We publish a children's magazine in Brazil and want a reader's premium: a hand-posed construction-kit toy robot that plugs together from household objects.
A contract toy maker will build it under our name, and it goes out taken apart, one module to a bag.

1. Volume: 100,000 robots a year.
2. The story fixes three of the objects: a suitcase, a box fan whose blades turn, and a four-burner stove. Each must be recognisable off the robot. The remaining modules are free.
3. Modules should hint at small characters of their own, with little arms or a face that fold away.
4. The robot stands 190 mm tall.
5. Each module fits a bag of 110 x 70 x 35 mm. The whole toy weighs no more than 120 g.
6. Arms swing all round at the shoulder. Elbows, hips, knees and ankles bend at least 80 degrees. Every posed joint holds at least three times the weight that hangs on it.
7. It stands by itself on a 5 degree slope, with its arms down or straight forward.
8. A child of six joins and parts the modules without tools. Taking one off needs between 5 and 20 N.
9. It meets ISO 8124-1 for ages six and over. In a fall from a 750 mm table it may come apart, but not break.
10. It is used dry, in humid rooms, at 10 to 40 °C, with no batteries.
11. A loose pair of toy headphones comes with it and plugs in somewhere.
12. Price aim: US$2.50 per toy, bagged, with tooling paid separately.
13. The maker has a toolroom, moulding machines, pad printing, spray painting, ultrasonic welding, hand assembly and packing. It buys fasteners, springs, turned and stamped parts, die castings, textiles and electronics nearby.

---

**Which object becomes which limb**

The stove decides the layout. It splits into two like halves, so each half, with two burners, can be a leg. As a chest it would leave me to invent another pair of legs. The suitcase becomes the chest and the fan the belly.

The heights stack from the floor. The shins start at 23 mm and end at 66.3, the hip axis is at 77.5, the suitcase stands on the fan at 130, and the head ends at 190.

The bag settles where it comes apart. Split only at the waist, the suitcase with its arms would still be 98 mm wide and about as tall, against 110 x 70. Feet left on the legs would be 42 mm deep, against 35. So arms and feet come off too, which makes seven modules: suitcase, fan, stove, two arms and two feet. The arm is the longest at about 96 mm, the stove is 78 x 62, and the fan is 28 thick.

**What has to hold, and against what**

The weights are small. An arm of about 12.5 g has its centre some 16 mm from the shoulder axis, so held level it asks 0.0125 x 9.81 x 16 = 2 mN m. A leg held straight out has a 7.7 g shin at 33 mm and an 8.3 g foot at 66 mm, which is about 8 mN m at the hip. Three times that is 24 mN m.

O-rings or spring washers would give steady friction, but each is one more part to buy and fit at a US$2.50 price. I mould the friction in wherever that is steady enough. Each pivot that keeps a pose runs in a bore with 0.15 mm of play, where ribs pinch it by 0.04 on a steel pin, 0.08 on a moulded journal, 0.1 on the softer suitcase arms and 0.06 on a ball. The ribs' length sets the torque. I estimate 36 mN m at the hip, 60 at the knee, 42 at the ankle, 28 at the elbow and 18 at the shoulder. The ribs can be trimmed in the mould once first parts are measured.

Where two shells hold a journal, the ribs sit 55 degrees to each side of the bearing's bottom, so that they wedge. The screw beside the bearing clamps it.

**An arm that turns, yet pulls off**

The suitcase's own small arms carry the shoulders. Each has a 3.5 mm peg with a 3.8 mm head, and a slit socket snaps over it. A latch finger in a notch would hold as well, but would stop the arm from turning. The socket is PA6, which can spring over the head. A 2 mm steel pin across it lets the arm roll outward.

Below, a 9 mm ball gives the swivel and a 4 mm journal the elbow. Ball, neck and eye are one acetal link.

The peg is the weak point of the arm. In acetal, at 65 MPa, it would bear 65 x π x 3.5³/32 = 270 N mm. A pull straight down on the arm acts at the roll pin, 9.2 mm from the peg's root, so that is about 29 N. A fall asks more: landing on one arm brings 0.105 x 9.81 x 750 = 770 N mm, which at 29 N takes 27 mm of give. Thicker pegs won't do, as the thin arms that carry them would yield at hardly more. So I mould the suitcase arms in tough polyurethane, which should bend until the shoulder slips off. It gives more under the ribs than acetal, so they pinch it deeper.

Forced past its roll, the shoulder meets the suitcase and levers the arm off the peg. This keeps the shoulder small, but whether peg and socket survive it time after time is open. If they don't, the socket needs a stop for the roll.

**Plugs at the waist**

Suitcase on fan and fan on pelvis use the same pair of 5 mm plugs, 14 mm apart. A finger 8 long, 1.2 thick and 4 deep drops into each notch. It bends 0.4 mm, a strain of 1.5 x 1.2 x 0.4/8² = 1.1%, which ABS takes repeatedly. Its force is 2200 x 4 x 1.2³ x 0.4/(4 x 8³) = 3 N. With a 45 degree ramp and friction of 0.2, a pair lets go at about 9 N.

**Legs that close into a stove**

The legs could unplug and join up elsewhere, but that needs another set of plugs. Instead each thigh slides 5 mm inward, together with its 3 mm hip pin, until the two legs touch. Two pegs on the right leg then enter the left. The pelvis reaches into each thigh from behind with a hanger, whose eye grips the pin. The grip that holds a pose also resists the slide, so closing is stiff: I estimate 24 N a leg. One foot must come off first, because the feet's small arms would meet.

Each foot slides into its shin from behind on a T-rail, and a tongue clicks into the rail's notch at about 9 N. A hard push back on the toe can therefore slide a foot off.

**Standing**

The flat of the sole is 36.6 mm long. I estimate the mass centre above its middle and about 100 mm up, so it tips at atan(18.3/100) = 10 degrees. Arms forward move 25 g by about 16 mm and the centre by 4 mm, which leaves 8 degrees. The long heel keeps it from tipping back.

**Materials and moulds**

At 100,000 a year everything but the fasteners is injection moulded. There are 41 shapes and 52 mouldings per toy, and nine shapes serve both sides. Shells are ABS with 1.2 mm walls. Where two shells hold a journal, its bearing lies on the seam and needs no side core. Module sockets, plugs and eyes that lie across the mould's pull do need them.

Pelvis, elbow links and knob are acetal, for low friction and springy, slender sections. The suitcase arms are polyurethane of the polyether kind, as the polyester kind slowly breaks down in humid, warm rooms. The headphones are one soft TPE moulding, whose 3.2 mm jack squeezes into a 3.0 mm hole in the right heel. Colour is in the plastic. Zips, burners and buttons are relief, since painting them would eat into the price.

Bought parts are 24 thread-forming screws, 22 of them 2 x 6, with six M2 washers and ten knurled steel hinge pins. There is no wiring.

**Putting it together**

Arms and wheels are laid in the suitcase front, the back is screwed on, and the head is pinned. The knob goes through the grille and the rotor is screwed to it before the fan closes. Each shoulder takes socket, small arm and ball before its back goes on. Shins are closed and given their small arms, thighs pushed over the hangers, and hip and knee pins pressed in. Each foot closes round its ankle.

The shells can be unscrewed for repair. The pressed pins aren't meant to come out.

**Check against the request**

- Volume: to be planned with the maker. At 52 mouldings a toy it comes to 5.2 million a year.
- Objects: met for the suitcase and the fan, whose blades turn. The stove shows its four burners together only once closed, and 24 N a leg may be too stiff for a child of six. Hip springs in place of the ribs would bring that to about 24/1.5 = 16 N, which children have yet to try.
- Characters: met. Every module has a small arm or two that fold away. The stove has no face and would be the one module without a character, so each shin carries one of the fan's small arms on its outer wall, at the cost of two mouldings, washers and screws.
- Height: met, 190 mm.
- Bag: met. The worst sizes are 96 long (arm), 62 wide (stove) and 28 thick (fan), against 110 x 70 x 35. The headphones fold.
- Mass: to be weighed. I budgeted 90 g, and the pieces add up to about 105 g, under 120.
- Bending: met. Elbow and ankle reach 90 degrees, hip and knee 92, against 80, and the shoulder turns all round. With the arm hanging, the body shortens the elbow's range only toward itself.
- Holding: missed at the hip, the other joints to be tested. The hip is tightest, at 36 against 8 mN m, and falls short if it loses more than a third of its grip. The pinch is smaller than the usual moulding tolerance, and the plastic will relax, so torque needs checking in production too. Some hips will still come out limp, so in place of ribs each needs a steel spring that presses on its pin, one more part to buy and fit. Added to the ribs, it would make the stove still stiffer to close. With friction of 0.2 on both sides of the 3 mm pin, 24 mN m takes 24/(2 x 0.2 x 1.5) = 40 N. The thigh leaves only 0.5 mm in front of the hanger's eye, so the form and seat of so strong a spring have still to be worked out. The spread on first parts will show which other joints need one.
- Slope: to be tested, estimated at 10 and 8 degrees against 5.
- Joining and parting: no tools are needed. The pull is to be tested, estimated at 9 N for plugs and feet and 18 N for an arm.
- ISO 8124-1: to be tested. Hip and knee pins end 0.6 mm inside the plastic.
- Falls: missed by my estimate, and still to be tested. The polyurethane arms should let the shoulders slip off; that, their grip and their pull all have to be tested. The waist is the likeliest to break: I estimate that a 10 N push back on the head starts to mark the plug holes. At 40 MPa a plug bears 40 x π x (5⁴ - 2⁴)/(32 x 5) = 480 N mm, so the pair yields at 16 N on the head, 60 mm up, and the 770 N mm of a fall takes 48 mm of give. How the suitcase can tip off its plugs before they break has still to be worked out. The pelvis's hangers come next: I estimate that they yield at 20 N sideways on a sole, where a fall takes 770/20 = 39 mm of give. So a foot or leg must let go sideways too, and I have no design for that yet.
- Batteries: met, there are none.
- Humid rooms and 10 to 40 °C: to be tested, chiefly the nylon socket, which is sized for damp nylon.
- Headphones: met, they plug into the right heel.
- Price: not costed. Before release the maker has to quote the 52 mouldings, the 40 bought parts, the hip springs, assembly and bags. Moulded-in friction, self-coloured plastic, shared shapes and nearly one screw size serve it.

The model below still lacks the hip springs, and a waist and legs that give way in a fall. It can't be released for moulds without them.

design.py (build123d, millimetres) builds the pieces and their assembly, and ends with product, the parts list, where each made piece names the folder of its shop programs. Part 1 of 2:

FILE: design.py
"""A hand-posed toy robot, plugged together from a suitcase, a box fan, a stove and four yellow modules."""

import math
from functools import cache

from build123d import *


LEFT, RIGHT = -1, 1
FRONT, BACK = -1, 1

# Moulding and fits
WALL = 1.2
DRAFT, FINE_DRAFT = 1, 0.6
PLAY = 0.2  # running fits
LEAD_IN = 0.4

# Fasteners and their seats
SCREW_D, SCREW_L, PILOT_D, BOSS_D = 2, 6, 1.6, 4.3
WELL_D, WELL_OUTSIDE, WELL_FLOOR = 4.6, 6.6, 1.6
WASHER_D, WASHER_BORE, WASHER_T = 5, 2.2, 0.3  # ISO 7089 M2
DOWEL_D, DOWEL_L, DOWEL_POST_D, DOWEL_SEAT_D = 1.8, 2, 2.8, 4

# Each pivot that keeps a pose runs in a clearance bore, where two moulded ribs pinch it and spring the eye oval
# The ribs are trimmed to their torque at the mould's trial shots; their length sets it.
BORE_PLAY, RIB_W, BORE_LEAD_IN = 0.15, 0.8, 0.3
PIN_GRIP, JOURNAL_GRIP = 0.04, 0.08  # across the ribs, on a steel pin and on a moulded journal
NECK_RIBS, ROLL_RIBS, HIP_RIBS, KNEE_RIBS, ANKLE_RIBS, STOWED_RIBS = 1.6, 4, 4, 2.4, 2, 2  # about 14, 27, 36, 60, 42 and 16 N mm
ELBOW_RIBS, FOLDING_ARM_RIBS = 2.4, 1.2  # about 28 and 18 N mm
JOURNAL_D, COLLAR_D, COLLAR_T, BEARING_L = 4, 6, 1.2, 3.4  # clamped between two shells by the screw beside it, 20 to 30 N mm
WEDGE_ANGLE = 55  # such a journal lies on two ribs in each shell, this far to each side of the bearing's bottom

# Solid hinge pins are pressed in up to their heads; a knurl under the head fixes each in its fork, and the eye turns on the smooth shank
PIN_D, PIN_HEAD_D, PIN_HEAD_T, KNURL_L, KNURL_RISE = 2, 3, 0.4, 2, 0.05
HEAD_PIN_L, ROLL_PIN_L, KNEE_PIN_L, FOOT_PIN_L = 17, 14, 20, 17
HIP_PIN_D, HIP_PIN_L, HIP_KNURL_L = 3, 24, 5.6

# The kit's module plug slips into its socket, and a sprung finger clicks into its notch
# A finger bends 0.4 aside, at a strain of 1%; a pair lets go at about 9 N.
PLUG_D, PLUG_L, PLUG_BORE, PLUG_X, PLUG_PLAY = 5, 11.4, 2, 7, 0.1
SOCKET_RIB, SOCKET_RIB_T = 2.8, 1.8  # the rib that takes the plugs' side load runs from the floor to the seam
NOTCH_X, NOTCH_BOTTOM, LATCH_TOP, LATCH_H, LATCH_T, LATCH_L, LATCH_ROOT_R = 2, 5.3, 9.7, 4, 1.2, 8, 0.5

# A foot slides into its shin from behind on a T-rail, and a tongue clicks into the rail's notch
# The tongue bends 0.45 aside, at a strain of 1%, and lets go at about 9 N.
RAIL_STEM_W, RAIL_HEAD_W, RAIL_HEAD_T, RAIL_PLAY = 4.4, 8, 2, 0.1
CATCH_W, CATCH_T, CATCH_Y, CATCH_DEPTH, CATCH_CREST = 6, 1.5, 3.4, 0.45, 0.6
FOOT_OFF = 45  # along the rail, until a foot is clear of the other one


# Suitcase: origin at the bottom of its seam
CASE_Y, CASE_Z = -5, 130
CASE_W, CASE_H, CASE_R, CASE_FRONT = 32.6, 48, 2.6, 7.2
CASE_BACK = 13.5
PIPING_W, PIPING_INSET = 1.6, 0.7
CASE_POCKETS = [(47.3, 0.6, -7.1), (40.6, 1.1, 7.1), (31.7, 1.6, -7.1)]  # top, rise, place of the zip
ZIP_W, ZIP_L, ZIP_PITCH, ZIP_RISE = 1.3, 4.4, 2.6, 0.9
CASE_SCREWS, CASE_DOWELS = [(0, 12), (-10.2, 33.5), (10.2, 33.5)], [(-10.5, 22), (10.5, 22)]
HEAD_WELL_W, HEAD_WELL_Z = 19, 40
CASE_ARM_Z, WHEEL_Z, WHEEL_D, WHEEL_T = 41.7, 6.3, 10.4, 3.5
CASE_ARM_PARTS = [(5.8, -4.5, 3, 4.5), (-4, -17, 2.1, 4.1), (-16.5, -23.2, 2.5, 3.5)]  # top, bottom, thickness, half depth
SHOULDER_DROP, SHOULDER_PEG_D = 11, 3.5
PEG_HEAD_D, PEG_HEAD_X, PEG_RAMP, PEG_ROOT_R, SHOULDER_PEG_TIP = 3.8, 5.3, 20, 0.6, 9.3  # 18 N mm, and 18 N to pull the arm off
CASE_ARM_STUDS = {LEFT: (4.4, 5), RIGHT: (5.8, 4.3)}  # diameter, reach
CASE_ARM_GRIP = 0.02  # polyurethane gives under the ribs, so its journals and peg heads are this much thicker

# Head: origin on its hinge
NECK_Y, NECK_Z, NECK_R, LUG_W = 3.9, 50.4, 2.4, 3.2
HEAD_W, HEAD_TOP, HEAD_CROWN, HEAD_FRONT = 17.6, 9.6, 0.8, 8.6
FACE_W, FACE_BOTTOM, FACE_TOP, FACE_DEPTH = 12.4, 1.8, 7.9, 2
NOSE_W, NOSE_H, EYE_X, EYE_W, EYE_TOP, EYE_H = 2.6, 2.2, 3.5, 3.2, 6.1, 3.4
MOUTH_W, MOUTH_TOP, MOUTH_DEPTH = 6.4, 0.6, 1.4
EAR_GROOVES, EAR_GROOVE_D = [2.4, 4, 5.6, 7.2], 1.1

# Fan: origin in the middle of its seam
FAN_Y, FAN_Z = -8.5, 108.5
FAN_W, FAN_R, FAN_FRONT = 43, 1.4, 9.5
BEZEL_D, OPENING_D, BEZEL_RISE = 38.6, 35, 1
GRILLE_RADII, GRILLE_BAR, SPOKES = [8.7, 11.75, 14.8], 1, 8
PANEL_EDGE, PANEL_TIP, PANEL_WAIST, BUTTON_D, BUTTONS = 20.3, 7, 14.7, 2.6, [(14.6, 18.1), (18.1, 14.6)]
TOP_RIB_X, TOP_RIB_W, TOP_RIB_L, TOP_RIB_RISE = 18.1, 1.4, 6.5, 0.5
KNOB_D, KNOB_T, KNOB_Y, GRIP_BAR_W, GRIP_BAR_H, KNOB_ANGLE = 12.8, 1.6, -10.4, 2.6, 2.2, 37
SHAFT_D, SHAFT_FLAT, HUB_D, HUB_FRONT, HUB_BACK = 4.6, 1.8, 8, -6, -2.5
BLADES, BLADE_R, BLADE_SPAN, BLADE_LAG = 4, 16, 68, 20
BLADE_T, BLADE_Y, BLADE_PITCH = 1.2, -5, 8
FAN_BACK, FLANGE_T, HOUSING_W, HOUSING_BOTTOM, HOUSING_R = 14, 1.6, 36.4, -18.9, 3
FAN_SCREWS, FAN_DOWELS = [(-8.7, 17.5), (14.3, -14.9)], [(8.7, 17.5), (-14.3, -14.9)]
VENTS, VENT_L, VENT_W, VENT_PITCH, VENT_Z = 5, 22, 1.6, 4, -6
FAN_ARM_X, FAN_ARM_Y, FAN_ARM_Z, FAN_ARM_T, FAN_ARM_L, FOLDING_ARM_W = 19, 8.5, 16.5, 2.9, 24, 7.7

# Shoulder block: origin on its roll axis, x outward
ROLL_X = 27.6
BLOCK_IN, BLOCK_OUT, BLOCK_BOTTOM, BLOCK_TOP = -2.9, 13.7, -12, 21
BLOCK_RADII = (2.4, 3.5, 1.2, 1.2)
BLOCK_BASE, BLOCK_DEPTH, STEP_X, STEP_Z, STEP_TOP = 7.6, 9, 2.9, 3.7, 19.4
STRIP_X, STRIP_W, STRIP_RISE, STRIP_GROOVE = -0.5, 2.8, 1.8, 0.25
LOOP_X, LOOP_W, LOOP_H, LOOP_BAR = 6.7, 9.6, 5.4, 2.4
SOCKET_D, SOCKET_L = 5.7, 7.3
SOCKET_SLIT, SOCKET_BEAD_L, SOCKET_RIB_W = 1.1, 0.8, 2.2
ROLL_IN, ROLL_OUT, ROLL_SLOT_IN, ROLL_SLOT_OUT, ROLL_POST_D = 43, 32, 52, 40, 5
BLOCK_SCREW, BLOCK_SCREW_L, BLOCK_DOWEL = (7.6, 3.6), 8, (1.6, 15)
BALL_X, BALL_Z, BALL_D, BALL_NECK_D, BALL_TILT = 6.5, -6.6, 9, 5.4, 16
BALL_BORE, NECK_BORE, BALL_SEAT_BORE, BALL_RIB_Y, BALL_GRIP = 4.6, 2.2, 5.8, 2.8, 0.06
SMALL_ARM_Z = 16
SMALL_ARM_PARTS = [(4.3, -4.2, 7.5, 3.7), (-3.7, -12.5, 4.9, 2.6), (-12, -21, 5.9, 3.2), (-20.5, -22, 5.3, 2.7), (-21.5, -26.7, 5.9, 3.2)]
SMALL_ARM_RIBS, FIST_X, FIST_Z, FIST_BORE = [-6, -8.1, -10.2], 2.4, -24.1, 2.4

# Elbow link and forearm: the forearm's origin is on the elbow
LINK_L, LINK_W, LINK_TOP = 18.4, 8.4, -6.6
LINK_T, LINK_WALL, ELBOW_IN = 5.4, 1.5, 23
FOREARM_TOP, CUFF_Z, FLARE_Z, FOREARM_END = 6, -6, -26, -39
CUFF_R, WAIST_R, FLARE_R, MOUTH_R = 9.1, 8.7, 9.2, 10
RIM_SLANT, RIM_RAKE = 7, 6
FOREARM_SCREW_Z, DISC_NECK_D, DISC_COLLAR_D = -30.5, 7.8, 11.2
DISC_D, DISC_TOP, DISC_BOTTOM = 15.4, -3, -6

# Pelvis and thighs: origins on the hip axis
HIP_Y, HIP_Z, LEG_X, LEG_W = -4, 77.5, 15.5, 21
BRIDGE_BOTTOM, BRIDGE_T, BRIDGE_FRONT, BRIDGE_BACK = 9.7, 2.4, -2.6, 5.6
HANGER_R, HANGER_T, HANGER_BACK, SPINE_T, SPINE_TOP = 3.3, 4, 13, 3, 16  # about 20 N sideways at a sole before they yield
HIP_BACK, HIP_FORWARD = 1, 92
CHEEK_OUT, CHEEK_R, CHEEK_TAIL = 28.7, 3.9, -16.5
HIP_COLLAR_D, HIP_COLLAR_L, HIP_HEAD_D, HIP_HEAD_T = 5.2, 3.6, 5, 1
THIGH_FRONT, THIGH_BACK, THIGH_TOP, THIGH_BOTTOM, THIGH_R, THIGH_SIDE = -5, 15, 9.5, -11.2, 3, 2.4
GROOVE_W, GROOVE_PITCH, GROOVE_START, GROOVES, RIB_RISE = 1.3, 2.3, 8.4, {LEFT: 8, RIGHT: 5}, 0.9
STOVE_KNOB_D, STOVE_KNOB_H, STOVE_KNOB_X = 4.2, 2.2, 7.7
PEG_D, PEG_L, THIGH_PEG = 4, 4.4, (1, -7.5)
KNEE_Y, KNEE_R = 11.5, 3.5

# Shins: origins at the top of the seam
SHIN_Y, SHIN_H, SHIN_R, SHIN_FRONT = -3, 43.3, 1.2, 6
SHIN_BACK = 14
HOB_TOP, HOB_BOTTOM, HOB_RIM, HOB_RISE, HOB_EDGE = -5.1, -41.5, 1.9, 0.9, {LEFT: 9, RIGHT: 5.3}
BURNER_D, BURNER_H, BURNER_X, BURNER_Z = 12.6, 2.4, {LEFT: -0.2, RIGHT: -2.5}, [-15.1, -32.4]
TRIVET_R, TRIVET_L, TRIVET_W, TRIVET_H = 5.7, 3.4, 1.1, 3
SHIN_KNOB_Z, SHIN_PEG_Z = [-6.8, -15.5, -26.5, -35.2], -30.8
SHIN_SCREW, SHIN_DOWELS = (0, -23.7), [(-8.2, -5), (8.2, -5), (-8.2, -23.7), (8.2, -23.7)]
SHIN_ARM_AT = (7, -15)  # one of the fan's arms, on the outer wall; the right one swings clear of the hip's collar
KNEE_LUG_IN, KNEE_LUG_OUT, KNEE_LUG_R, KNEE_RAMP_Z = 4.8, 7.8, 3.1, 1.1

# Feet: origins on the sole under the ankle
FOOT_X, ANKLE_Y, ANKLE_Z = 17.6, -19.6, 17.4
FOOT_W, FOOT_H, FOOT_FRONT, FOOT_RADII = 18.4, 20, -4.4, (1.2, 1.2, 1.2, 2)
FOOT_BACK = 34.6  # with the arms down, the heel keeps it standing on a slope of 10 degrees
KNUCKLE_W, KNUCKLE_R, KNUCKLE_BACK, KNUCKLE_SLOT_Z, ANKLE_SEAT_X, ANKLE_NOTCH_W = 8.4, 4.2, 6.7, 14.2, 6.2, 4.4
ANKLE_SCREW_Y, ANKLE_WELL_D, ANKLE_SCREW_Z, TONGUE_W, TONGUE_TOP = 3.2, 5.2, 2.2, 5.8, 0.5
ANKLE_LINK_W, ANKLE_LINK_TOP, ANKLE_LINK_BACK = 10.4, 4.5, 26.6
ANKLE_PAD_W, ANKLE_PAD_FRONT = 8.4, 12
TOE_X, TOE_W, TOE_L, TOE_BOTTOM, TOE_TOP = 6.3, 3.4, 3.2, 1.6, 12
FOOT_SCREW, FOOT_DOWEL, JACK_SOCKET_Z = (11.5, 6.5), (27, 6.5), 9.6
FOOT_ARM_AT, FOOT_ARM_T, FOOT_ARM_L, FOOT_JOURNAL_L = (3.2, 7.3), 7.9, 19.7, 2.5
FOOT_WEB_T, FOOT_WEB_END, FOOT_WEB_R = 2.4, 13, 19
STOWED_AT, STOWED_W, STOWED_T, STOWED_L, STOWED_NOTCH_Z, NAIL_GAP = (-1.2, 3.4), 8.4, 4, 7.7, 4, 2.5
STOWED_BOSS_R = 2.5

# Headphones: origin between the pads
PAD_X, PAD_D, PAD_T, BAND_D, LEAD_D, CORD_D = 12.8, 15, 5.6, 2.4, 1.5, 2
PAD_TURN = {LEFT: 8, RIGHT: 30}
BAND_PATH = [(-13, 2), (-12, 9), (-6, 19), (3.5, 23.5), (12, 20.5), (16.5, 12), (13, 2)]
FORK = (-8.5, -44)
LEAD_PATHS = [[(-12, -4), (-7, -20), (-5.7, -31), FORK], [(12.5, -1), (1.5, -25), FORK]]
CORD_PATH = [FORK, (-13, -52), (-19, -61), (-26, -66), (-35, -68.5), (-46, -68), (-61, -66)]
FORK_D, FORK_L, JACK_D, JACK_L, JACK_TIP_D, JACK_TIP_L = 3.8, 5, 4.4, 6.5, 3.2, 4.5
JACK_GROOVES, JACK_GROOVE_W, JACK_GROOVE_DEPTH = [2.2, 3.8], 0.7, 0.25

SHOULDER_PITCH, SHOULDER_ROLL = {LEFT: 2, RIGHT: -4}, 9
LINK_LEAN, ELBOW_BEND = {LEFT: 0, RIGHT: -2}, {LEFT: -3, RIGHT: 2}
HEADPHONES_AT, HEADPHONES_TURN = (42.8, 8), -10

# Sizes that follow from others
SHIN_Z = HIP_Z + THIGH_BOTTOM
KNEE_Z = THIGH_BOTTOM + KNEE_R
KNEE_ON_SHIN = (HIP_Y + KNEE_Y - SHIN_Y, KNEE_R)
RAIL_X = FOOT_X - LEG_X
CASE_SOCKET_Y, FAN_SOCKET_Y = CASE_BACK - WALL - LATCH_L, FAN_BACK - WALL - LATCH_L
WAIST_PLUG_Y = CASE_Y + CASE_SOCKET_Y - FAN_Y
PELVIS_PLUG_Y = FAN_Y + FAN_SOCKET_Y - HIP_Y
LEG_SLIDE = LEG_X - LEG_W / 2  # each leg's way to the middle, where the two close into the stove
ELBOW_FACE = LINK_T / 2 + PLAY / 2
ROLL_PIN_SEAT = BLOCK_DEPTH - 2 * PIN_HEAD_T


# Sketches are drawn in (y, z), (x, z) or (x, y) for features along X, Y or Z.
PLANES = {"X": (Plane.YZ, 1), "Y": (Plane.XZ, -1), "Z": (Plane.XY, 1)}


def tan(degrees):
    return math.tan(math.radians(degrees))


def disc(d, *centres):
    with BuildSketch() as sketch:
        with Locations(*(centres or [(0, 0)])):
            Circle(d / 2)
    return sketch.sketch


def outline(*corners):
    """A polygon through corners (u, v) or (u, v, radius)."""
    with BuildSketch() as sketch:
        Polygon(*[corner[:2] for corner in corners], align=None)
        for u, v, *radius in corners:
            if radius and radius[0]:
                fillet(sketch.vertices().sort_by_distance((u, v, 0))[0], radius[0])
    return sketch.sketch


def rect(u0, u1, v0, v1, r=0):
    """A rectangle with one corner radius, or four from the lower left anticlockwise."""
    (u0, u1), (v0, v1) = sorted((u0, u1)), sorted((v0, v1))
    radii = r if isinstance(r, tuple) else (r,) * 4
    return outline(*[(*corner, radius) for corner, radius in zip([(u0, v0), (u1, v0), (u1, v1), (u0, v1)], radii)])


def bars(length, width, *places):
    """Round-ended bars at places (u, v, angle)."""
    with BuildSketch() as sketch:
        with Locations(*[Location((u, v), angle) for u, v, angle in places]):
            SlotOverall(length, width)
    return sketch.sketch


def less(base, *cuts):
    with BuildSketch() as sketch:
        add(base)
        add(cuts, mode=Mode.SUBTRACT)
    return sketch.sketch


def prism(axis, sketch, start, end, taper=0, edge=0):
    """A sketch extruded from start to end; its sides are drafted by taper, and its far edge is rounded."""
    plane, sign = PLANES[axis]
    solids = []
    for face in sketch.faces():
        with BuildPart() as feature:
            extrude(face, amount=abs(end - start), dir=(0, 0, 1))
            if taper:
                draft(feature.faces().group_by(Axis.Z)[1], Plane.XY, taper)
            if edge:
                fillet(feature.faces().sort_by(Axis.Z)[-1].edges(), edge)
        solid = feature.solid() if (end - start) * sign > 0 else feature.solid().mirror(Plane.XY)
        solids.append(plane.offset(start * sign) * solid)
    return Part(solids)


def pad(*feature, **options):
    add(prism(*feature, **options))


def pocket(*feature, **options):
    add(prism(*feature, **options), mode=Mode.SUBTRACT)


def turned(axis, corners, at=(0, 0)):
    """A solid of revolution; corners are (place along the axis, radius) or (place, radius, fillet)."""
    plane, sign = PLANES[axis]
    profile = outline(*[(r, sign * h, *rest) for h, r, *rest in corners])
    with BuildPart() as feature:
        revolve(Plane.XZ * profile, Axis.Z)
    return plane * Pos(*at) * Rot(0, 0, 45) * feature.part


def tray(axis, plan, depth, edge, taper=DRAFT):
    """A half shell that stands on the seam; plan is (u0, u1, v0, v1, corner radii)."""
    u0, u1, v0, v1, r = plan
    inner = tuple(max(radius - WALL, 0.8) for radius in (r if isinstance(r, tuple) else (r,) * 4))
    pad(axis, rect(*plan), 0, depth, taper, edge)
    pocket(axis, rect(u0 + WALL, u1 - WALL, v0 + WALL, v1 - WALL, inner), 0, depth - math.copysign(WALL, depth), taper, 0.4)


def screw_bosses(axis, centres, floor, length=SCREW_L):
    """Cored bosses from the inside of the floor to the seam."""
    way = math.copysign(1, floor)
    pad(axis, disc(BOSS_D, *centres), floor + way * 0.2, 0, FINE_DRAFT)
    pocket(axis, disc(PILOT_D, *centres), 0, way * min(abs(floor) + 0.3, length), FINE_DRAFT)


def screw_wells(axis, centres, floor, seam=0):
    """Counterbored tubes that take the screws' heads."""
    way = math.copysign(1, floor)
    pad(axis, disc(WELL_OUTSIDE, *centres), floor + way * 0.2, seam, FINE_DRAFT)
    pocket(axis, disc(WELL_D, *centres), floor + way * 2, seam + way * WELL_FLOOR, FINE_DRAFT)
    pocket(axis, disc(SCREW_D + 0.3, *centres), seam, seam + way * WELL_FLOOR)


def dowels(axis, centres, floor):
    """Locating pins on posts."""
    way = math.copysign(1, floor)
    pad(axis, disc(DOWEL_POST_D, *centres), floor + way * 0.2, 0, FINE_DRAFT)
    pad(axis, disc(DOWEL_D, *centres), 0, -way * DOWEL_L, edge=LEAD_IN)


def dowel_seats(axis, centres, floor):
    way = math.copysign(1, floor)
    pad(axis, disc(DOWEL_SEAT_D, *centres), floor + way * 0.2, 0, FINE_DRAFT)
    pocket(axis, disc(DOWEL_D + PLAY, *centres), 0, floor - way * 0.2, FINE_DRAFT)


def plug(at, root, *notches):
    """A hollow module plug that points up, notched on the given sides; the notch's ramp lets go at a hand's pull."""
    r, top, latch = PLUG_D / 2, root + PLUG_L, root + LATCH_TOP
    tip = r - (PLUG_L - 1) * tan(FINE_DRAFT)
    add(turned("Z", [(root - 0.6, 0), (root - 0.6, r), (root, r), (top - 1, tip), (top, tip - tan(30)), (top, 0)], at))
    pocket("Z", disc(PLUG_BORE, at), top, root, FINE_DRAFT)
    for side in notches:
        flat, clear = at[0] + side * NOTCH_X, at[0] + side * (NOTCH_X + 1)
        notch = outline((flat, root + NOTCH_BOTTOM), (clear, root + NOTCH_BOTTOM), (clear, latch + 1), (flat, latch))
        pocket("Y", notch, at[1] - r, at[1] + r)


def socket_bore(at, bottom):
    """The bore that guides a module plug, with the plug's taper."""
    return prism("Z", disc(PLUG_D + PLUG_PLAY, at), bottom, bottom + NOTCH_BOTTOM, FINE_DRAFT)


def latch_finger(at, bottom, side):
    """A finger that stands on a shell's floor: thin across the plug, deep along it, and rounded at its root."""
    (x, y), rise = at, LATCH_L * tan(FINE_DRAFT)
    flat, top, floor = x + side * (NOTCH_X - rise), bottom + LATCH_TOP + rise, y + LATCH_L
    with BuildPart() as finger:
        pad("Y", rect(flat - side, flat + side * (LATCH_T + 1), top - LATCH_H - 1, top + 1), floor, floor + 0.3)
        pad("Y", rect(flat, flat + side * LATCH_T, top - LATCH_H, top), floor, y - 1.2, FINE_DRAFT)
        fillet(finger.faces().filter_by(Plane.XZ).sort_by(Axis.Y)[1].inner_wires()[0].edges(), LATCH_ROOT_R)
    return finger.part


def plug_sockets(y, bottom, half_width):
    """Two module sockets through a shell's bottom wall and a rib above it, with their latch fingers."""
    rib = bottom + SOCKET_RIB
    pad("Y", rect(-half_width, half_width, rib, rib + SOCKET_RIB_T), y + LATCH_L + 0.2, 0, FINE_DRAFT)
    for side in (LEFT, RIGHT):
        add(socket_bore((side * PLUG_X, y), bottom), mode=Mode.SUBTRACT)
        add(latch_finger((side * PLUG_X, y), bottom, side))


def friction_ribs(d, grip, at=(0, 0), angle=0):
    """The section of two opposite ribs that pinch a pin or journal of diameter d."""
    return Pos(*at) * Rot(0, 0, angle) * less(rect(-d / 2 - PLAY, d / 2 + PLAY, -RIB_W / 2, RIB_W / 2), disc(d - grip))


def ribbed_bore(axis, d, grip, at, mouth, end, ribs, angle=0):
    """A running bore from its lead-in at mouth to end, with friction ribs on its last stretch."""
    way, r = math.copysign(1, end - mouth), (d + BORE_PLAY) / 2
    with BuildPart() as bore:
        add(turned(axis, [(mouth, 0), (mouth, r + BORE_LEAD_IN), (mouth + way * BORE_LEAD_IN, r), (end, r), (end, 0)], at))
        pocket(axis, friction_ribs(d, grip, at, angle), end - way * ribs, end)
    return bore.part


def pin_seat(axis, at, face, end, sunk=PIN_HEAD_T):
    """The hole that fixes a hinge pin, from the counterbore that stops its head, through a lead-in, to end."""
    way, r, head = math.copysign(1, end - face), PIN_D / 2, (PIN_HEAD_D + PLAY) / 2
    seat = face + way * sunk
    return turned(axis, [(face, 0), (face, head), (seat, head), (seat, r + 0.2), (seat + way * 0.2, r), (end, r), (end, 0)], at)


def collared_journal(d=JOURNAL_D):
    """A journal along -X, with the collar that two shells trap."""
    pad("X", disc(d), 0.8, -BEARING_L - PLAY)
    pad("X", disc(COLLAR_D), -BEARING_L - PLAY, -BEARING_L - PLAY - COLLAR_T, edge=0.3)


def wedging_bore():
    """The section of a bearing between two shells; the flanks of its four ribs lie along and across the mould's pull."""
    r, angle, half = JOURNAL_D / 2, math.radians(WEDGE_ANGLE), RIB_W / JOURNAL_D
    with BuildSketch() as bore:
        Rectangle(2 * r * math.cos(angle + half), 2 * JOURNAL_D)
        Rectangle(2 * JOURNAL_D, 2 * r * math.sin(angle - half))
        Circle(r + BORE_PLAY / 2, mode=Mode.INTERSECT)
        Circle(r - JOURNAL_GRIP / 2)
    return bore.sketch


def journal_bearing(face, z, floor):
    """Half a bearing, with two of its friction ribs, in a side wall that is thickened for it."""
    side, way = math.copysign(1, face), math.copysign(1, floor)
    pad("Y", rect(face - side * BEARING_L, face - side * 0.8, z - JOURNAL_D, z + JOURNAL_D, 0.5), floor + way * 0.1, 0, FINE_DRAFT)
    pocket("X", Pos(0, z) * wedging_bore(), face + side, face - side * (BEARING_L + 1))


def handed(part, side):
    """Pieces are drawn for the right side; the left one is their mirror image."""
    return part if side == RIGHT else mirror(part, about=Plane.YZ)


# ---------------------------------------------------------------- Suitcase

CASE_PLAN = (-CASE_W / 2, CASE_W / 2, 0, CASE_H, CASE_R)


def suitcase_bearings(floor):
    for side in (LEFT, RIGHT):
        journal_bearing(side * CASE_W / 2, CASE_ARM_Z, floor)
    # Ribs tie the two upper screws to the side walls, so that they clamp the bearings
    for x, z in CASE_SCREWS[1:]:
        tie = rect(x, math.copysign(CASE_W / 2 - 0.8, x), z - WALL / 2, z + WALL / 2)
        pad("Y", tie, floor + math.copysign(0.1, floor), 0, FINE_DRAFT)
    pocket("X", disc(JOURNAL_D, (0, WHEEL_Z)), -CASE_W, CASE_W)


def make_suitcase_front():
    half, floor = CASE_W / 2 - PIPING_INSET, WALL - CASE_FRONT
    with BuildPart() as front:
        tray("Y", CASE_PLAN, -CASE_FRONT, 0.5)
        for (top, rise, zip_x), below in zip(CASE_POCKETS, [*CASE_POCKETS[1:], None]):
            # The piping of each pocket runs down into that of the next
            panel = rect(PIPING_W - half, half - PIPING_W, PIPING_INSET + PIPING_W, top - PIPING_W, 0.8)
            covered = [rect(-CASE_W, CASE_W, 0, below[0] - 4)] if below else []
            pad("Y", less(rect(-half, half, PIPING_INSET, top, 2), panel, *covered), 0.1 - CASE_FRONT, -CASE_FRONT - rise, edge=0.4)
            pulls = [(zip_x + side * ZIP_PITCH / 2, top - PIPING_W - ZIP_L / 2 + 0.3, 90) for side in (LEFT, RIGHT)]
            pad("Y", bars(ZIP_L, ZIP_W, *pulls), -CASE_FRONT, -CASE_FRONT - ZIP_RISE, edge=0.3)
        suitcase_bearings(floor)
        screw_bosses("Y", CASE_SCREWS, floor)
        dowel_seats("Y", CASE_DOWELS, floor)
    return front.part


def neck_bore():
    return ribbed_bore("X", PIN_D, PIN_GRIP, (NECK_Y, NECK_Z), LUG_W / 2, -LUG_W / 2, NECK_RIBS)


def make_suitcase_back():
    floor, well, lug_r = CASE_BACK - WALL, HEAD_WELL_W / 2, NECK_R - PLAY
    with BuildPart() as lug:
        pad("X", disc(2 * lug_r, (NECK_Y, NECK_Z)), -LUG_W, LUG_W)
        pad("X", outline((0, CASE_H - 3), (WALL, CASE_H - 3), (NECK_Y + 1, NECK_Z - 1.5), (NECK_Y, NECK_Z + lug_r), (0, NECK_Z + lug_r + 0.1)), -LUG_W, LUG_W)
        add(prism("Y", rect(-LUG_W / 2, LUG_W / 2, HEAD_WELL_Z, NECK_Z + 5), 0, CASE_BACK, FINE_DRAFT), mode=Mode.INTERSECT)
        add(neck_bore(), mode=Mode.SUBTRACT)
    with BuildPart() as back:
        tray("Y", CASE_PLAN, CASE_BACK, 1.5)
        suitcase_bearings(floor)
        # The well that the head folds into
        pad("Y", rect(-well - WALL, well + WALL, HEAD_WELL_Z - WALL, CASE_H - 1, (2, 2, 0, 0)), floor + 0.1, 0, FINE_DRAFT)
        pocket("Y", rect(-well, well, HEAD_WELL_Z, CASE_H + 3, 0.8), CASE_BACK, WALL, DRAFT)
        add(lug.part)
        plug_sockets(CASE_SOCKET_Y, 0, PLUG_X + PLUG_D - 1)
        screw_wells("Y", CASE_SCREWS, floor)
        dowels("Y", CASE_DOWELS, floor)
    return back.part


def head_outline():
    half, eaves = HEAD_W / 2, HEAD_TOP - HEAD_CROWN
    with BuildSketch() as sketch:
        with BuildLine():
            Polyline((-half, eaves), (-half, -NECK_R), (half, -NECK_R), (half, eaves))
            ThreePointArc((half, eaves), (0, HEAD_TOP), (-half, eaves))
        make_face()
        with Locations(*[(side * (half + 0.2), z) for side in (LEFT, RIGHT) for z in EAR_GROOVES]):
            Circle(EAR_GROOVE_D / 2, mode=Mode.SUBTRACT)
    return sketch.sketch


def head_pin_seat():
    return pin_seat("X", (0, 0), HEAD_W / 2, -HEAD_W / 2)


def make_head():
    inside, mask = HEAD_W / 2 - 1.6, FACE_DEPTH - HEAD_FRONT
    slot, half = LUG_W / 2 + PLAY, FACE_W / 2
    cheek, boss = slot + 1.4, HEAD_W / 2 - PIN_HEAD_T - KNURL_L - 0.4
    with BuildPart() as head:
        for end in (-HEAD_FRONT, NECK_R):
            pad("Y", head_outline(), 0, end, FINE_DRAFT)
        pocket("X", less(rect(0, NECK_R + 1, -NECK_R - 1, 0), disc(2 * NECK_R - 0.1)), -HEAD_W, HEAD_W)
        # Cored from behind, with a cheek on each side of the lug and a boss for the pin's knurl
        room = [(inside, FACE_TOP - 0.3), (inside, NECK_R), (boss, NECK_R), (boss, -NECK_R / 2 - 0.2), (cheek, -NECK_R / 2 - 0.2), (cheek, NECK_R), (slot, NECK_R), (slot, -NECK_R - 1)]
        pocket("Y", outline(*room, *[(-x, z) for x, z in reversed(room)]), NECK_R, mask + WALL, FINE_DRAFT)
        face = [(-half, FACE_BOTTOM), (half, FACE_BOTTOM), (half, FACE_TOP), (NOSE_W / 2, FACE_TOP), (0, FACE_TOP - NOSE_H, 0.3), (-NOSE_W / 2, FACE_TOP), (-half, FACE_TOP)]
        pocket("Y", outline(*face), -HEAD_FRONT, mask, 5)
        for x in (-EYE_X, EYE_X):
            pad("Y", outline((x - EYE_W / 2, EYE_TOP, 0.3), (x, EYE_TOP - EYE_H, 0.4), (x + EYE_W / 2, EYE_TOP, 0.3)), mask, mask - 1.4, edge=0.2)
        pocket("Y", rect(-MOUTH_W / 2, MOUTH_W / 2, -NECK_R - 1, MOUTH_TOP), -HEAD_FRONT, MOUTH_DEPTH - HEAD_FRONT)
        pocket("Y", rect(0.2 - slot, slot - 0.2, -NECK_R - 1, MOUTH_TOP), MOUTH_DEPTH - HEAD_FRONT, mask + WALL)
        add(head_pin_seat(), mode=Mode.SUBTRACT)
    return head.part


def make_suitcase_arm(side):
    stud_d, stud_reach = CASE_ARM_STUDS[side]
    r, head, root = SHOULDER_PEG_D / 2, (PEG_HEAD_D + CASE_ARM_GRIP) / 2, CASE_ARM_PARTS[1][2]
    with BuildPart() as arm:
        for top, bottom, thickness, depth in CASE_ARM_PARTS:
            for way in (FRONT, BACK):
                pad("Y", rect(PLAY, thickness, bottom, top, 0.6), 0, way * depth, FINE_DRAFT, 0.4)
        collared_journal(JOURNAL_D + CASE_ARM_GRIP)
        pad("X", disc(stud_d), 1, stud_reach, edge=0.6)
        # The shoulder peg: rounded at its root, with a head that the socket snaps over
        add(turned("X", [(1, 0), (1, r + 1), (root - 0.1, r + 1), (root - 0.1, r, PEG_ROOT_R), (PEG_HEAD_X, r), (PEG_HEAD_X + (head - r) / tan(PEG_RAMP), head),
                         (SHOULDER_PEG_TIP - 0.9, head), (SHOULDER_PEG_TIP, head - 0.3), (SHOULDER_PEG_TIP, 0)], (0, -SHOULDER_DROP)))
    return handed(arm.part, side)


def make_wheel():
    r, axle, collar = WHEEL_D / 2, (JOURNAL_D - PLAY) / 2, -WALL - PLAY
    with BuildPart() as wheel:
        add(turned("X", [(collar - COLLAR_T, 0), (collar - COLLAR_T, COLLAR_D / 2 - PLAY, 0.3), (collar, COLLAR_D / 2 - PLAY), (collar, axle),
                         (PLAY, axle), (2 * PLAY, r, 0.6), (WHEEL_T - 0.5, r, 1.3), (WHEEL_T, 0)]))
    return wheel.part


# ---------------------------------------------------------------- Fan

FAN_PLAN = (-FAN_W / 2, FAN_W / 2, -FAN_W / 2, FAN_W / 2, FAN_R)
HOUSING_PLAN = (-HOUSING_W / 2, HOUSING_W / 2, HOUSING_BOTTOM, FAN_W / 2, HOUSING_R)


def fan_ties(floor, width):
    """Ribs that tie the two upper posts to the top wall"""
    for x, z in (FAN_SCREWS[0], FAN_DOWELS[0]):
        pad("Y", rect(x - width / 2, x + width / 2, z + 1, FAN_W / 2 - 0.8), floor + math.copysign(0.1, floor), 0, FINE_DRAFT)


def switch_panel():
    """A corner plate whose long side follows the bezel."""
    with BuildSketch() as sketch:
        with BuildLine():
            Polyline((PANEL_TIP, PANEL_EDGE), (PANEL_EDGE, PANEL_EDGE), (PANEL_EDGE, PANEL_TIP))
            ThreePointArc((PANEL_EDGE, PANEL_TIP), (PANEL_WAIST, PANEL_WAIST), (PANEL_TIP, PANEL_EDGE))
        make_face()
        fillet(sketch.vertices(), 0.9)
    return sketch.sketch


def make_fan_front():
    face, floor = -FAN_FRONT, WALL - FAN_FRONT
    spoke_l = (OPENING_D + 1 - HUB_D) / 2
    spoke_r = (HUB_D + spoke_l) / 2
    angles = [k * 360 / SPOKES for k in range(SPOKES)]
    with BuildPart() as front:
        tray("Y", FAN_PLAN, face, 0.9)
        pocket("Y", disc(OPENING_D), floor, face)
        pad("Y", less(disc(BEZEL_D), disc(OPENING_D)), face, face - BEZEL_RISE, edge=0.6)
        for r in GRILLE_RADII:
            pad("Y", less(disc(2 * r + GRILLE_BAR), disc(2 * r - GRILLE_BAR)), floor, face - 0.2, edge=0.3)
        pad("Y", bars(spoke_l + 1, GRILLE_BAR, *[(spoke_r * math.cos(math.radians(a)), spoke_r * math.sin(math.radians(a)), a) for a in angles]), floor, face - 0.35)
        pad("Y", disc(KNOB_D - 1), floor, KNOB_Y + PLAY)
        pad("Y", disc(SHAFT_D + 2 * WALL + PLAY), floor, HUB_FRONT - PLAY)
        pocket("Y", disc(SHAFT_D + PLAY), KNOB_Y, HUB_FRONT)
        # Switch panel with its two buttons
        pad("Y", switch_panel(), face, face - 0.6, edge=0.4)
        pad("Y", disc(BUTTON_D, *BUTTONS), face, face - 1.8, edge=0.8)
        for x in (-TOP_RIB_X, TOP_RIB_X):
            pad("Y", rect(x - TOP_RIB_W / 2, x + TOP_RIB_W / 2, FAN_W / 2 - 0.7, FAN_W / 2 + TOP_RIB_RISE, 0.5), 0, -TOP_RIB_L, FINE_DRAFT, 0.3)
        fan_ties(floor, 2.4)
        screw_bosses("Y", FAN_SCREWS, floor)
        dowel_seats("Y", FAN_DOWELS, floor)
    return front.part


def make_fan_back():
    floor, wall_x, top = FAN_BACK - WALL, HOUSING_W / 2 - WALL, FAN_W / 2
    pivot, boss = (FAN_ARM_Y, FAN_ARM_Z), BOSS_D / 2 + 0.4
    with BuildPart() as back:
        tray("Y", HOUSING_PLAN, FAN_BACK, 1.2)
        pad("Y", less(rect(*FAN_PLAN), rect(-wall_x - 0.6, wall_x + 0.6, HOUSING_BOTTOM + 0.7, top - 0.7, HOUSING_R - 0.7)), 0, FLANGE_T)
        pocket("Y", bars(VENT_L, VENT_W, *[(0, VENT_Z + k * VENT_PITCH, 0) for k in range(VENTS)]), floor, FAN_BACK)
        for side in (LEFT, RIGHT):
            plug((side * PLUG_X, WAIST_PLUG_Y), top, side)
            pad("Y", rect(side * (wall_x - 2), side * (wall_x + 0.2), FAN_ARM_Z - boss, top - WALL + 0.2, 0.9), floor + 0.1, FAN_ARM_Y - boss, FINE_DRAFT, 0.6)
            pad("X", disc(COLLAR_D, pivot), side * (wall_x + 0.3), side * (FAN_ARM_X - PLAY / 2))
            pad("X", disc(JOURNAL_D, pivot), side * (FAN_ARM_X - PLAY / 2), side * (FAN_ARM_X + FAN_ARM_T), edge=0.3)
            pocket("X", disc(PILOT_D, pivot), side * (FAN_ARM_X + FAN_ARM_T), side * (wall_x - 2.5))
        plug_sockets(FAN_SOCKET_Y, HOUSING_BOTTOM, wall_x + 0.4)
        fan_ties(floor, WALL)
        screw_wells("Y", FAN_SCREWS, floor)
        dowels("Y", FAN_DOWELS, floor)
    return back.part


def shaft_section(d):
    """The knob's shaft where it has its flat."""
    return less(disc(d), rect(-d, d, SHAFT_FLAT + (d - SHAFT_D) / 2, d))


def blade_slab(y0, y1):
    """A slab about the middle plane of the blade that lies along +X."""
    reach = 3 * BLADE_R
    return Pos(0, BLADE_Y, 0) * Rot(BLADE_PITCH, 0, 0) * prism("Y", rect(-reach, reach, -reach, reach), y0, y1)


def make_rotor():
    spread = 2 * BLADE_R * tan(BLADE_SPAN / 2)
    with BuildSketch() as sector:
        add(outline((0, 0), (2 * BLADE_R, -spread), (2 * BLADE_R, spread)))
        Circle(BLADE_R, mode=Mode.INTERSECT)
        fillet(sector.vertices().group_by(Axis.X)[-1] if len(sector.vertices()) == 3 else sector.vertices().group_by(Axis.X)[1], 2.5)
        Circle(HUB_D / 2 - 1, mode=Mode.SUBTRACT)
    with BuildPart() as blade:
        pad("Y", sector.sketch, 0, -FAN_FRONT)
        add(blade_slab(-BLADE_T / 2, BLADE_T / 2), mode=Mode.INTERSECT)
    with BuildPart() as rotor:
        pad("Y", disc(HUB_D), BLADE_Y, HUB_BACK)
        pad("Y", disc(HUB_D), BLADE_Y, HUB_FRONT)
        add([Rot(0, k * 360 / BLADES, 0) * blade.part for k in range(BLADES)])
        pocket("Y", Rot(0, 0, -BLADE_LAG) * shaft_section(SHAFT_D + PLAY), HUB_FRONT, HUB_BACK - WALL)
        pocket("Y", disc(SCREW_D + 0.3), HUB_FRONT, HUB_BACK)
    return rotor.part


def make_knob():
    face = KNOB_Y - KNOB_T
    with BuildPart() as knob:
        pad("Y", disc(KNOB_D), KNOB_Y, face, 3, 0.5)
        pad("Y", bars(KNOB_D - 1.4, GRIP_BAR_W, (0, 0, 0)), face, face - GRIP_BAR_H, 3, 0.8)
        pad("Y", disc(SHAFT_D), KNOB_Y, HUB_FRONT - PLAY)
        pad("Y", shaft_section(SHAFT_D), HUB_FRONT - PLAY, HUB_BACK - WALL)
        pocket("Y", disc(PILOT_D), HUB_BACK - WALL, KNOB_Y, FINE_DRAFT)
    return knob.part


def folding_arm(thickness, bore, limb_w, limb_t, length):
    """A small robot's arm that lies flat on its module: shoulder with a ribbed bore, cored limb and fist along -Z."""
    block, fist = FOLDING_ARM_W, limb_w + 0.6
    pad("X", rect(-block / 2, block / 2, -block / 2, block / 2, 1.3), 0, thickness, DRAFT, 0.7)
    pad("X", rect(-limb_w / 2, limb_w / 2, 1 - length, 0, 0.9), 0, limb_t - 0.4, DRAFT, 0.6)
    pad("X", rect(-fist / 2, fist / 2, -length, fist - length, 1.3), 0, limb_t, DRAFT, 0.7)
    pocket("X", rect(1.2 - limb_w / 2, limb_w / 2 - 1.2, fist - length + 0.5, -block / 2 - 0.8, 0.5), 0, limb_t - 0.4 - WALL, DRAFT)
    pocket("X", disc(FIST_BORE + 0.4, (0, fist / 2 - length)), limb_t, 0, DRAFT)
    add(ribbed_bore("X", JOURNAL_D, JOURNAL_GRIP, (0, 0), 0, bore, FOLDING_ARM_RIBS + LEAD_IN), mode=Mode.SUBTRACT)


def make_fan_arm():
    with BuildPart() as arm:
        folding_arm(FAN_ARM_T, FAN_ARM_T, 5.4, FAN_ARM_T + 0.2, FAN_ARM_L)
    return arm.part


# ---------------------------------------------------------------- Arms

BLOCK_PLAN = (BLOCK_IN, BLOCK_OUT, BLOCK_BOTTOM, BLOCK_TOP, BLOCK_RADII)


def shoulder_crown(inset=0):
    """The raised L on a shoulder block's face."""
    x0, x1, z0, z1 = BLOCK_IN + inset, BLOCK_OUT - inset, BLOCK_BOTTOM + inset, STEP_TOP - inset
    r = max(2.2 - inset, 0.8)
    return outline((x0, z0, max(BLOCK_RADII[0] - inset, r)), (x1, z0, BLOCK_RADII[1] - inset), (x1, z1, r), (STEP_X + inset, z1, r),
                   (STEP_X + inset, STEP_Z - inset, 0.5), (x0, STEP_Z - inset, r))


def ball_room(way):
    """The room for the elbow's ball in one shell, with four short ribs on the diagonals."""
    with BuildPart() as room:
        Sphere((BALL_D + BORE_PLAY) / 2, rotation=(90, 0, 90))
        pocket("Y", bars(2 * BALL_D, RIB_W, (0, 0, 45), (0, 0, -45)), way * BALL_RIB_Y, way * BALL_D)
        Sphere((BALL_D - BALL_GRIP) / 2, rotation=(90, 0, 90))
    return room.part


def shoulder_shell(way):
    """What both halves of a shoulder block have: shell, loop, and the seats of socket, ball and small arm."""
    floor = way * (BLOCK_DEPTH - WALL)
    pad("Y", rect(*BLOCK_PLAN), 0, way * BLOCK_BASE, DRAFT, 0.6)
    pad("Y", shoulder_crown(), 0, way * BLOCK_DEPTH, DRAFT, 1.7)
    pocket("Y", rect(BLOCK_IN + WALL, BLOCK_OUT - WALL, BLOCK_BOTTOM + WALL, BLOCK_TOP - WALL, (1.1, 2.2, 0.8, 0.8)), 0, way * (BLOCK_BASE - WALL), DRAFT)
    bearing = rect(BLOCK_OUT - BEARING_L - 0.3, BLOCK_OUT, SMALL_ARM_Z - JOURNAL_D - 0.3, BLOCK_TOP)
    pocket("Y", less(shoulder_crown(WALL + 0.4), bearing), way * (BLOCK_BASE - WALL), floor)
    eye = rect(LOOP_X - LOOP_W / 2 + LOOP_BAR, LOOP_X + LOOP_W / 2 - LOOP_BAR, BLOCK_TOP - 2, BLOCK_TOP + LOOP_H - LOOP_BAR, (0, 0, 0.5, 0.5))
    pad("Y", less(rect(LOOP_X - LOOP_W / 2, LOOP_X + LOOP_W / 2, BLOCK_TOP - 1.1, BLOCK_TOP + LOOP_H, (0, 0, 2.2, 2.2)), eye), 0, way * 1.4, edge=0.7)
    # Roll: a post for the pin, and a slot that never meets the socket
    # Both ways the block meets the suitcase first; forced further, it levers the arm off its peg.
    r = SOCKET_D / 2
    pad("Y", disc(ROLL_POST_D), floor + way * 0.05, way * (r + PLAY), FINE_DRAFT)
    ends = [r / math.cos(math.radians(angle)) - BLOCK_IN * tan(angle) for angle in (ROLL_SLOT_IN, ROLL_SLOT_OUT)]
    pocket("Y", rect(BLOCK_IN - 1, BLOCK_IN + WALL + 0.5, -ends[0], ends[1]), 0, way * (r + PLAY))
    # Ribs tie the screw's post to the outer wall and to the ball's seat
    (x, z), ball, seat = BLOCK_SCREW, (BALL_X, BALL_Z), BALL_D / 2 + WALL - PLAY / 2
    pad("Y", rect(x, BLOCK_OUT - WALL + 0.2, z - 0.8, z + 0.8), floor + way * 0.1, 0, FINE_DRAFT)
    pad("Y", rect(x - 0.8, x + 0.8, BALL_Z + seat - 0.5, z), floor + way * 0.1, 0, FINE_DRAFT)
    # Elbow swivel: the screw clamps the ball between eight ribs, some 40 N mm about any axis, and a conical mouth stops its tilt
    pad("Y", disc(2 * seat, ball) & rect(BLOCK_IN, BLOCK_OUT, BALL_Z, 0), floor + way * 0.05, 0, FINE_DRAFT)
    pad("Y", rect(BALL_X - seat + 0.1, BLOCK_OUT - 0.9, BLOCK_BOTTOM + 0.9, BALL_Z + seat / 2, (1, 2.6, 0, seat / 2)), floor + way * 0.05, 0, FINE_DRAFT)
    pocket("Y", disc(BALL_SEAT_BORE, ball), 0, floor, FINE_DRAFT)
    add(Pos(BALL_X, 0, BALL_Z) * ball_room(way), mode=Mode.SUBTRACT)
    mouth, drop = BALL_NECK_D / 2 / math.cos(math.radians(BALL_TILT)), BALL_Z - BLOCK_BOTTOM + 1
    add(turned("Z", [(BALL_Z, 0), (BALL_Z, mouth), (BALL_Z - drop, mouth + drop * tan(BALL_TILT)), (BALL_Z - drop, 0)], (BALL_X, 0)), mode=Mode.SUBTRACT)
    journal_bearing(BLOCK_OUT, SMALL_ARM_Z, way * (BLOCK_BASE - WALL))
    return floor


@cache
def make_shoulder_front(side):
    if side == LEFT:
        return mirror(make_shoulder_front(RIGHT), about=Plane.YZ)
    with BuildPart() as front:
        floor = shoulder_shell(FRONT)
        strip = rect(STRIP_X - STRIP_W / 2, STRIP_X + STRIP_W / 2, STEP_Z - 1.5, BLOCK_TOP - 0.2, 1.1)
        pad("Y", strip, 0.8 - BLOCK_BASE, -BLOCK_BASE - STRIP_RISE, edge=0.9)
        crest = -BLOCK_BASE - STRIP_RISE
        groove = outline((STRIP_X, crest + STRIP_GROOVE), (STRIP_X - 1.5 * STRIP_GROOVE, crest), (STRIP_X + 1.5 * STRIP_GROOVE, crest))
        pocket("Z", groove, STEP_Z - 1.5, BLOCK_TOP)
        add(turned("Y", [(-SOCKET_D / 2 - PLAY, 0), (-SOCKET_D / 2 - PLAY, PIN_D / 2 + BORE_LEAD_IN), (-SOCKET_D / 2 - PLAY - BORE_LEAD_IN, PIN_D / 2),
                         (ROLL_PIN_SEAT - ROLL_PIN_L - 0.6, PIN_D / 2), (ROLL_PIN_SEAT - ROLL_PIN_L - 0.6, 0)]), mode=Mode.SUBTRACT)
        screw_bosses("Y", [BLOCK_SCREW], floor, BLOCK_SCREW_L)
        dowel_seats("Y", [BLOCK_DOWEL], WALL - BLOCK_BASE)
    return front.part


@cache
def make_shoulder_back(side):
    if side == LEFT:
        return mirror(make_shoulder_back(RIGHT), about=Plane.YZ)
    with BuildPart() as back:
        floor = shoulder_shell(BACK)
        add(pin_seat("Y", (0, 0), BLOCK_DEPTH, 0, BLOCK_DEPTH - ROLL_PIN_SEAT), mode=Mode.SUBTRACT)
        screw_wells("Y", [BLOCK_SCREW], floor)
        dowels("Y", [BLOCK_DOWEL], BLOCK_BASE - WALL)
    return back.part


def roll_bore():
    return ribbed_bore("Y", PIN_D, PIN_GRIP, (0, 0), SOCKET_D / 2, -SOCKET_D / 2, ROLL_RIBS + 0.1, 90)


def make_shoulder_socket():
    r, bore, rib = SOCKET_D / 2, (PEG_HEAD_D + BORE_PLAY) / 2, (PEG_HEAD_D - JOURNAL_GRIP) / 2
    bottom, ramp = (CASE_W / 2 + x - ROLL_X for x in (SHOULDER_PEG_TIP, PEG_HEAD_X))
    bead = SHOULDER_PEG_D / 2
    head = ramp + (rib - bead) / tan(PEG_RAMP)
    with BuildPart() as ribs:
        add(turned("X", [(-SOCKET_L, bore + 0.1), (-SOCKET_L, bore), (ramp - SOCKET_BEAD_L, bead), (ramp, bead), (head, rib),
                         (bottom, rib), (bottom, bore + 0.1)]))
        for side in (FRONT, BACK):
            pocket("Z", outline((-SOCKET_L, side * RIB_W / 2), (head, side * RIB_W / 2), (head + LEAD_IN, side * SOCKET_RIB_W / 2), (bottom, side * SOCKET_RIB_W / 2),
                                (bottom, side * r), (-SOCKET_L, side * r)), -r, r)
    with BuildPart() as socket:
        add(turned("X", [(r, 0), (r, r, r - 0.4), (0, r), (-SOCKET_L, r - SOCKET_L * tan(FINE_DRAFT)), (-SOCKET_L, bore), (bottom, bore), (bottom, 0)]))
        # Two wide ribs pinch the peg's head and narrow to beads behind it; the slit lets them spring and the air out
        add(ribs.part)
        pocket("X", rect(0, r + 1, -SOCKET_SLIT / 2, SOCKET_SLIT / 2), -SOCKET_L, bottom, FINE_DRAFT)
        add(roll_bore(), mode=Mode.SUBTRACT)
    return socket.part


@cache
def make_shoulder_arm(side):
    if side == LEFT:
        return mirror(make_shoulder_arm(RIGHT), about=Plane.YZ)
    neck_t, neck_depth = SMALL_ARM_PARTS[1][2:]
    with BuildPart() as arm:
        for way in (FRONT, BACK):
            for top, bottom, thickness, depth in SMALL_ARM_PARTS:
                pad("Y", rect(PLAY, thickness, bottom, top, 0.6), 0, way * depth, FINE_DRAFT, 0.4)
            for z in SMALL_ARM_RIBS:
                pad("Y", rect(PLAY + 0.3, neck_t + 0.4, z - 0.6, z + 0.6, 0.45), 0, way * (neck_depth + 0.3), edge=0.3)
            pocket("Y", disc(FIST_BORE, (FIST_X, FIST_Z)), way * SMALL_ARM_PARTS[-1][3], 0, FINE_DRAFT)
        collared_journal()
        # Cored from behind
        for top, bottom, thickness, depth in SMALL_ARM_PARTS[:3]:
            pocket("Y", rect(PLAY + WALL, thickness - WALL, bottom + WALL, top - WALL, 0.5), 4, WALL - depth, FINE_DRAFT)
    return arm.part

def ball_core():
    """The stepped bore that cores the ball and its neck."""
    r, neck, end = BALL_BORE / 2, NECK_BORE / 2, LINK_TOP + 0.4
    return turned("Z", [(BALL_D / 2, 0), (BALL_D / 2, r), (-1, r - 0.1), (-2.4, neck), (end, neck - 0.1), (end, 0)])


def elbow_bore():
    return ribbed_bore("Y", JOURNAL_D, JOURNAL_GRIP, (0, -LINK_L), -LINK_T / 2, LINK_T / 2, ELBOW_RIBS + LEAD_IN)


def make_elbow_link():
    half = LINK_W / 2
    with BuildPart() as link:
        Sphere(BALL_D / 2, rotation=(0, 0, 45))
        pad("Z", disc(BALL_NECK_D), 0, LINK_TOP - 1)
        for way in (FRONT, BACK):
            pad("Y", rect(-half, half, -LINK_L - half, LINK_TOP, (half - 0.1, half - 0.1, 1.4, 1.4)), 0, way * LINK_T / 2, edge=0.4)
        add([ball_core(), elbow_bore()], mode=Mode.SUBTRACT)
        pocket("Y", rect(LINK_WALL - half, half - LINK_WALL, half - LINK_L, LINK_TOP - 2, 0.6), LINK_T / 2, LINK_WALL - LINK_T / 2, FINE_DRAFT)
    return link.part


def forearm_body(wall=0):
    """The round barrel, or with a wall the room inside it; its rim is cut afterwards."""
    top, end = FOREARM_TOP + 4, FOREARM_END + wall
    return turned("Z", [(top, 0), (top, CUFF_R - wall), (CUFF_Z, CUFF_R - wall), (CUFF_Z - 0.4, WAIST_R - wall), (FLARE_Z + 0.4, WAIST_R - wall),
                        (FLARE_Z, FLARE_R - wall), (end + 0.7, MOUTH_R - wall, 1.2 - wall / 2), (end + 0.2, DISC_NECK_D / 2 - 1), (end + 0.2, 0)])


def forearm_rim():
    """All that lies above the slanted rim."""
    return Pos(0, 0, FOREARM_TOP) * Rot(-RIM_RAKE, RIM_SLANT, 0) * prism("Z", disc(4 * CUFF_R), 0, 10)


def forearm_shell(way):
    add(forearm_body())
    add([forearm_body(WALL), forearm_rim()], mode=Mode.SUBTRACT)
    split(bisect_by=Plane.XZ, keep=Keep.TOP if way == FRONT else Keep.BOTTOM)
    pocket("Z", disc(DISC_NECK_D + PLAY), FOREARM_END - 1, FOREARM_END + 3)
    # The slot that the link folds into; its floor is the elbow's stop
    pocket("Y", rect(CUFF_R / 2, MOUTH_R, -LINK_W / 2, 2 * FOREARM_TOP), 0, way * (LINK_T / 2 + PLAY))


@cache
def make_forearm_front(side):
    if side == LEFT:
        return mirror(make_forearm_front(RIGHT), about=Plane.YZ)
    floor = WALL - CUFF_R
    with BuildPart() as front:
        forearm_shell(FRONT)
        pad("Y", disc(JOURNAL_D + 1.6), floor - 0.2, -ELBOW_FACE, FINE_DRAFT)
        pad("Y", disc(JOURNAL_D), -ELBOW_FACE, ELBOW_FACE, edge=0.3)
        pocket("Y", disc(PILOT_D), ELBOW_FACE, floor, FINE_DRAFT)
        screw_bosses("Y", [(0, FOREARM_SCREW_Z)], WALL - FLARE_R - 0.4)
    return front.part


@cache
def make_forearm_back(side):
    if side == LEFT:
        return mirror(make_forearm_back(RIGHT), about=Plane.YZ)
    with BuildPart() as back:
        forearm_shell(BACK)
        screw_wells("Y", [(0, 0)], CUFF_R - WALL, ELBOW_FACE)
        screw_wells("Y", [(0, FOREARM_SCREW_Z)], FLARE_R + 0.4 - WALL)
    return back.part


def make_end_disc():
    neck, collar, r = DISC_NECK_D / 2, DISC_COLLAR_D / 2, DISC_D / 2
    seat = WALL + 0.4
    with BuildPart() as end:
        add(turned("Z", [(seat + 1.6, 0), (seat + 1.2, collar), (seat + 0.1, collar), (seat, neck), (0.1, neck), (0, neck + 1), (DISC_TOP, neck + 1),
                         (DISC_TOP - 0.3, r, 0.7), (DISC_BOTTOM + 0.5, r, 1.2), (DISC_BOTTOM, 0)]))
        pocket("Z", disc(DISC_NECK_D - 2 * WALL), seat + 2, DISC_BOTTOM + 1.6, DRAFT)
    return end.part


# ---------------------------------------------------------------- Stove legs

# A hanger reaches into each thigh from behind. The thigh's pin turns and slides in its eye, and the thigh's two walls stop the slide
THIGH_ROOM = LEG_W / 2 - THIGH_SIDE
HANGER_IN = LEG_X - THIGH_ROOM + (THIGH_BACK + HANGER_R) * tan(FINE_DRAFT)
HANGER_OUT = LEG_X + LEG_W / 2 - HANGER_IN
HANGER_POST = HANGER_BACK - HANGER_T


def beside_cheek():
    """The drafted room for the thighs under the pelvis's bridge."""
    bottom = CHEEK_TAIL - 2
    spread = LEG_X + (LEG_W + PLAY) / 2 + (BRIDGE_BOTTOM - bottom) * tan(FINE_DRAFT)
    return prism("Z", rect(-spread, spread, -THIGH_BACK, THIGH_BACK), bottom, BRIDGE_BOTTOM, FINE_DRAFT)


def hanger_throat(side):
    """The drafted gap above a hanger's eye, which the thigh's front wall swings into."""
    front, slope = -2 * HANGER_R, tan(FINE_DRAFT)
    gap = outline((front, HANGER_R + front * slope), (HANGER_POST, HANGER_R + HANGER_POST * slope, 1.5), (HANGER_POST, BRIDGE_BOTTOM, 0.5),
                  (front, BRIDGE_BOTTOM + (HANGER_POST - front) * slope))
    return prism("X", gap, side * (HANGER_IN - 0.4), side * (HANGER_OUT + 0.4))


def hanger(side):
    under, spread = HANGER_R - HANGER_T, BRIDGE_BOTTOM * tan(FINE_DRAFT)
    with BuildPart() as body:
        pad("X", disc(2 * HANGER_R), side * (HANGER_IN - 1), side * (HANGER_OUT + 1))
        pad("X", outline((0, 0), (HANGER_R - 1, -2), (HANGER_R + 1, under, 1), (HANGER_BACK, under, HANGER_T), (HANGER_BACK, BRIDGE_BOTTOM), (0, BRIDGE_BOTTOM)),
            side * (HANGER_IN - 1), side * (HANGER_OUT + 1))
        plan = rect(side * (HANGER_IN - spread), side * (HANGER_OUT + spread), -2 * HANGER_R, HANGER_BACK)
        add(prism("Z", plan, BRIDGE_BOTTOM, -2 * HANGER_R, FINE_DRAFT), mode=Mode.INTERSECT)
    return body.part


def hip_bore(side):
    return ribbed_bore("X", HIP_PIN_D, PIN_GRIP, (0, 0), side * (HANGER_OUT + 0.02), side * (HANGER_IN - 0.02), HIP_RIBS)
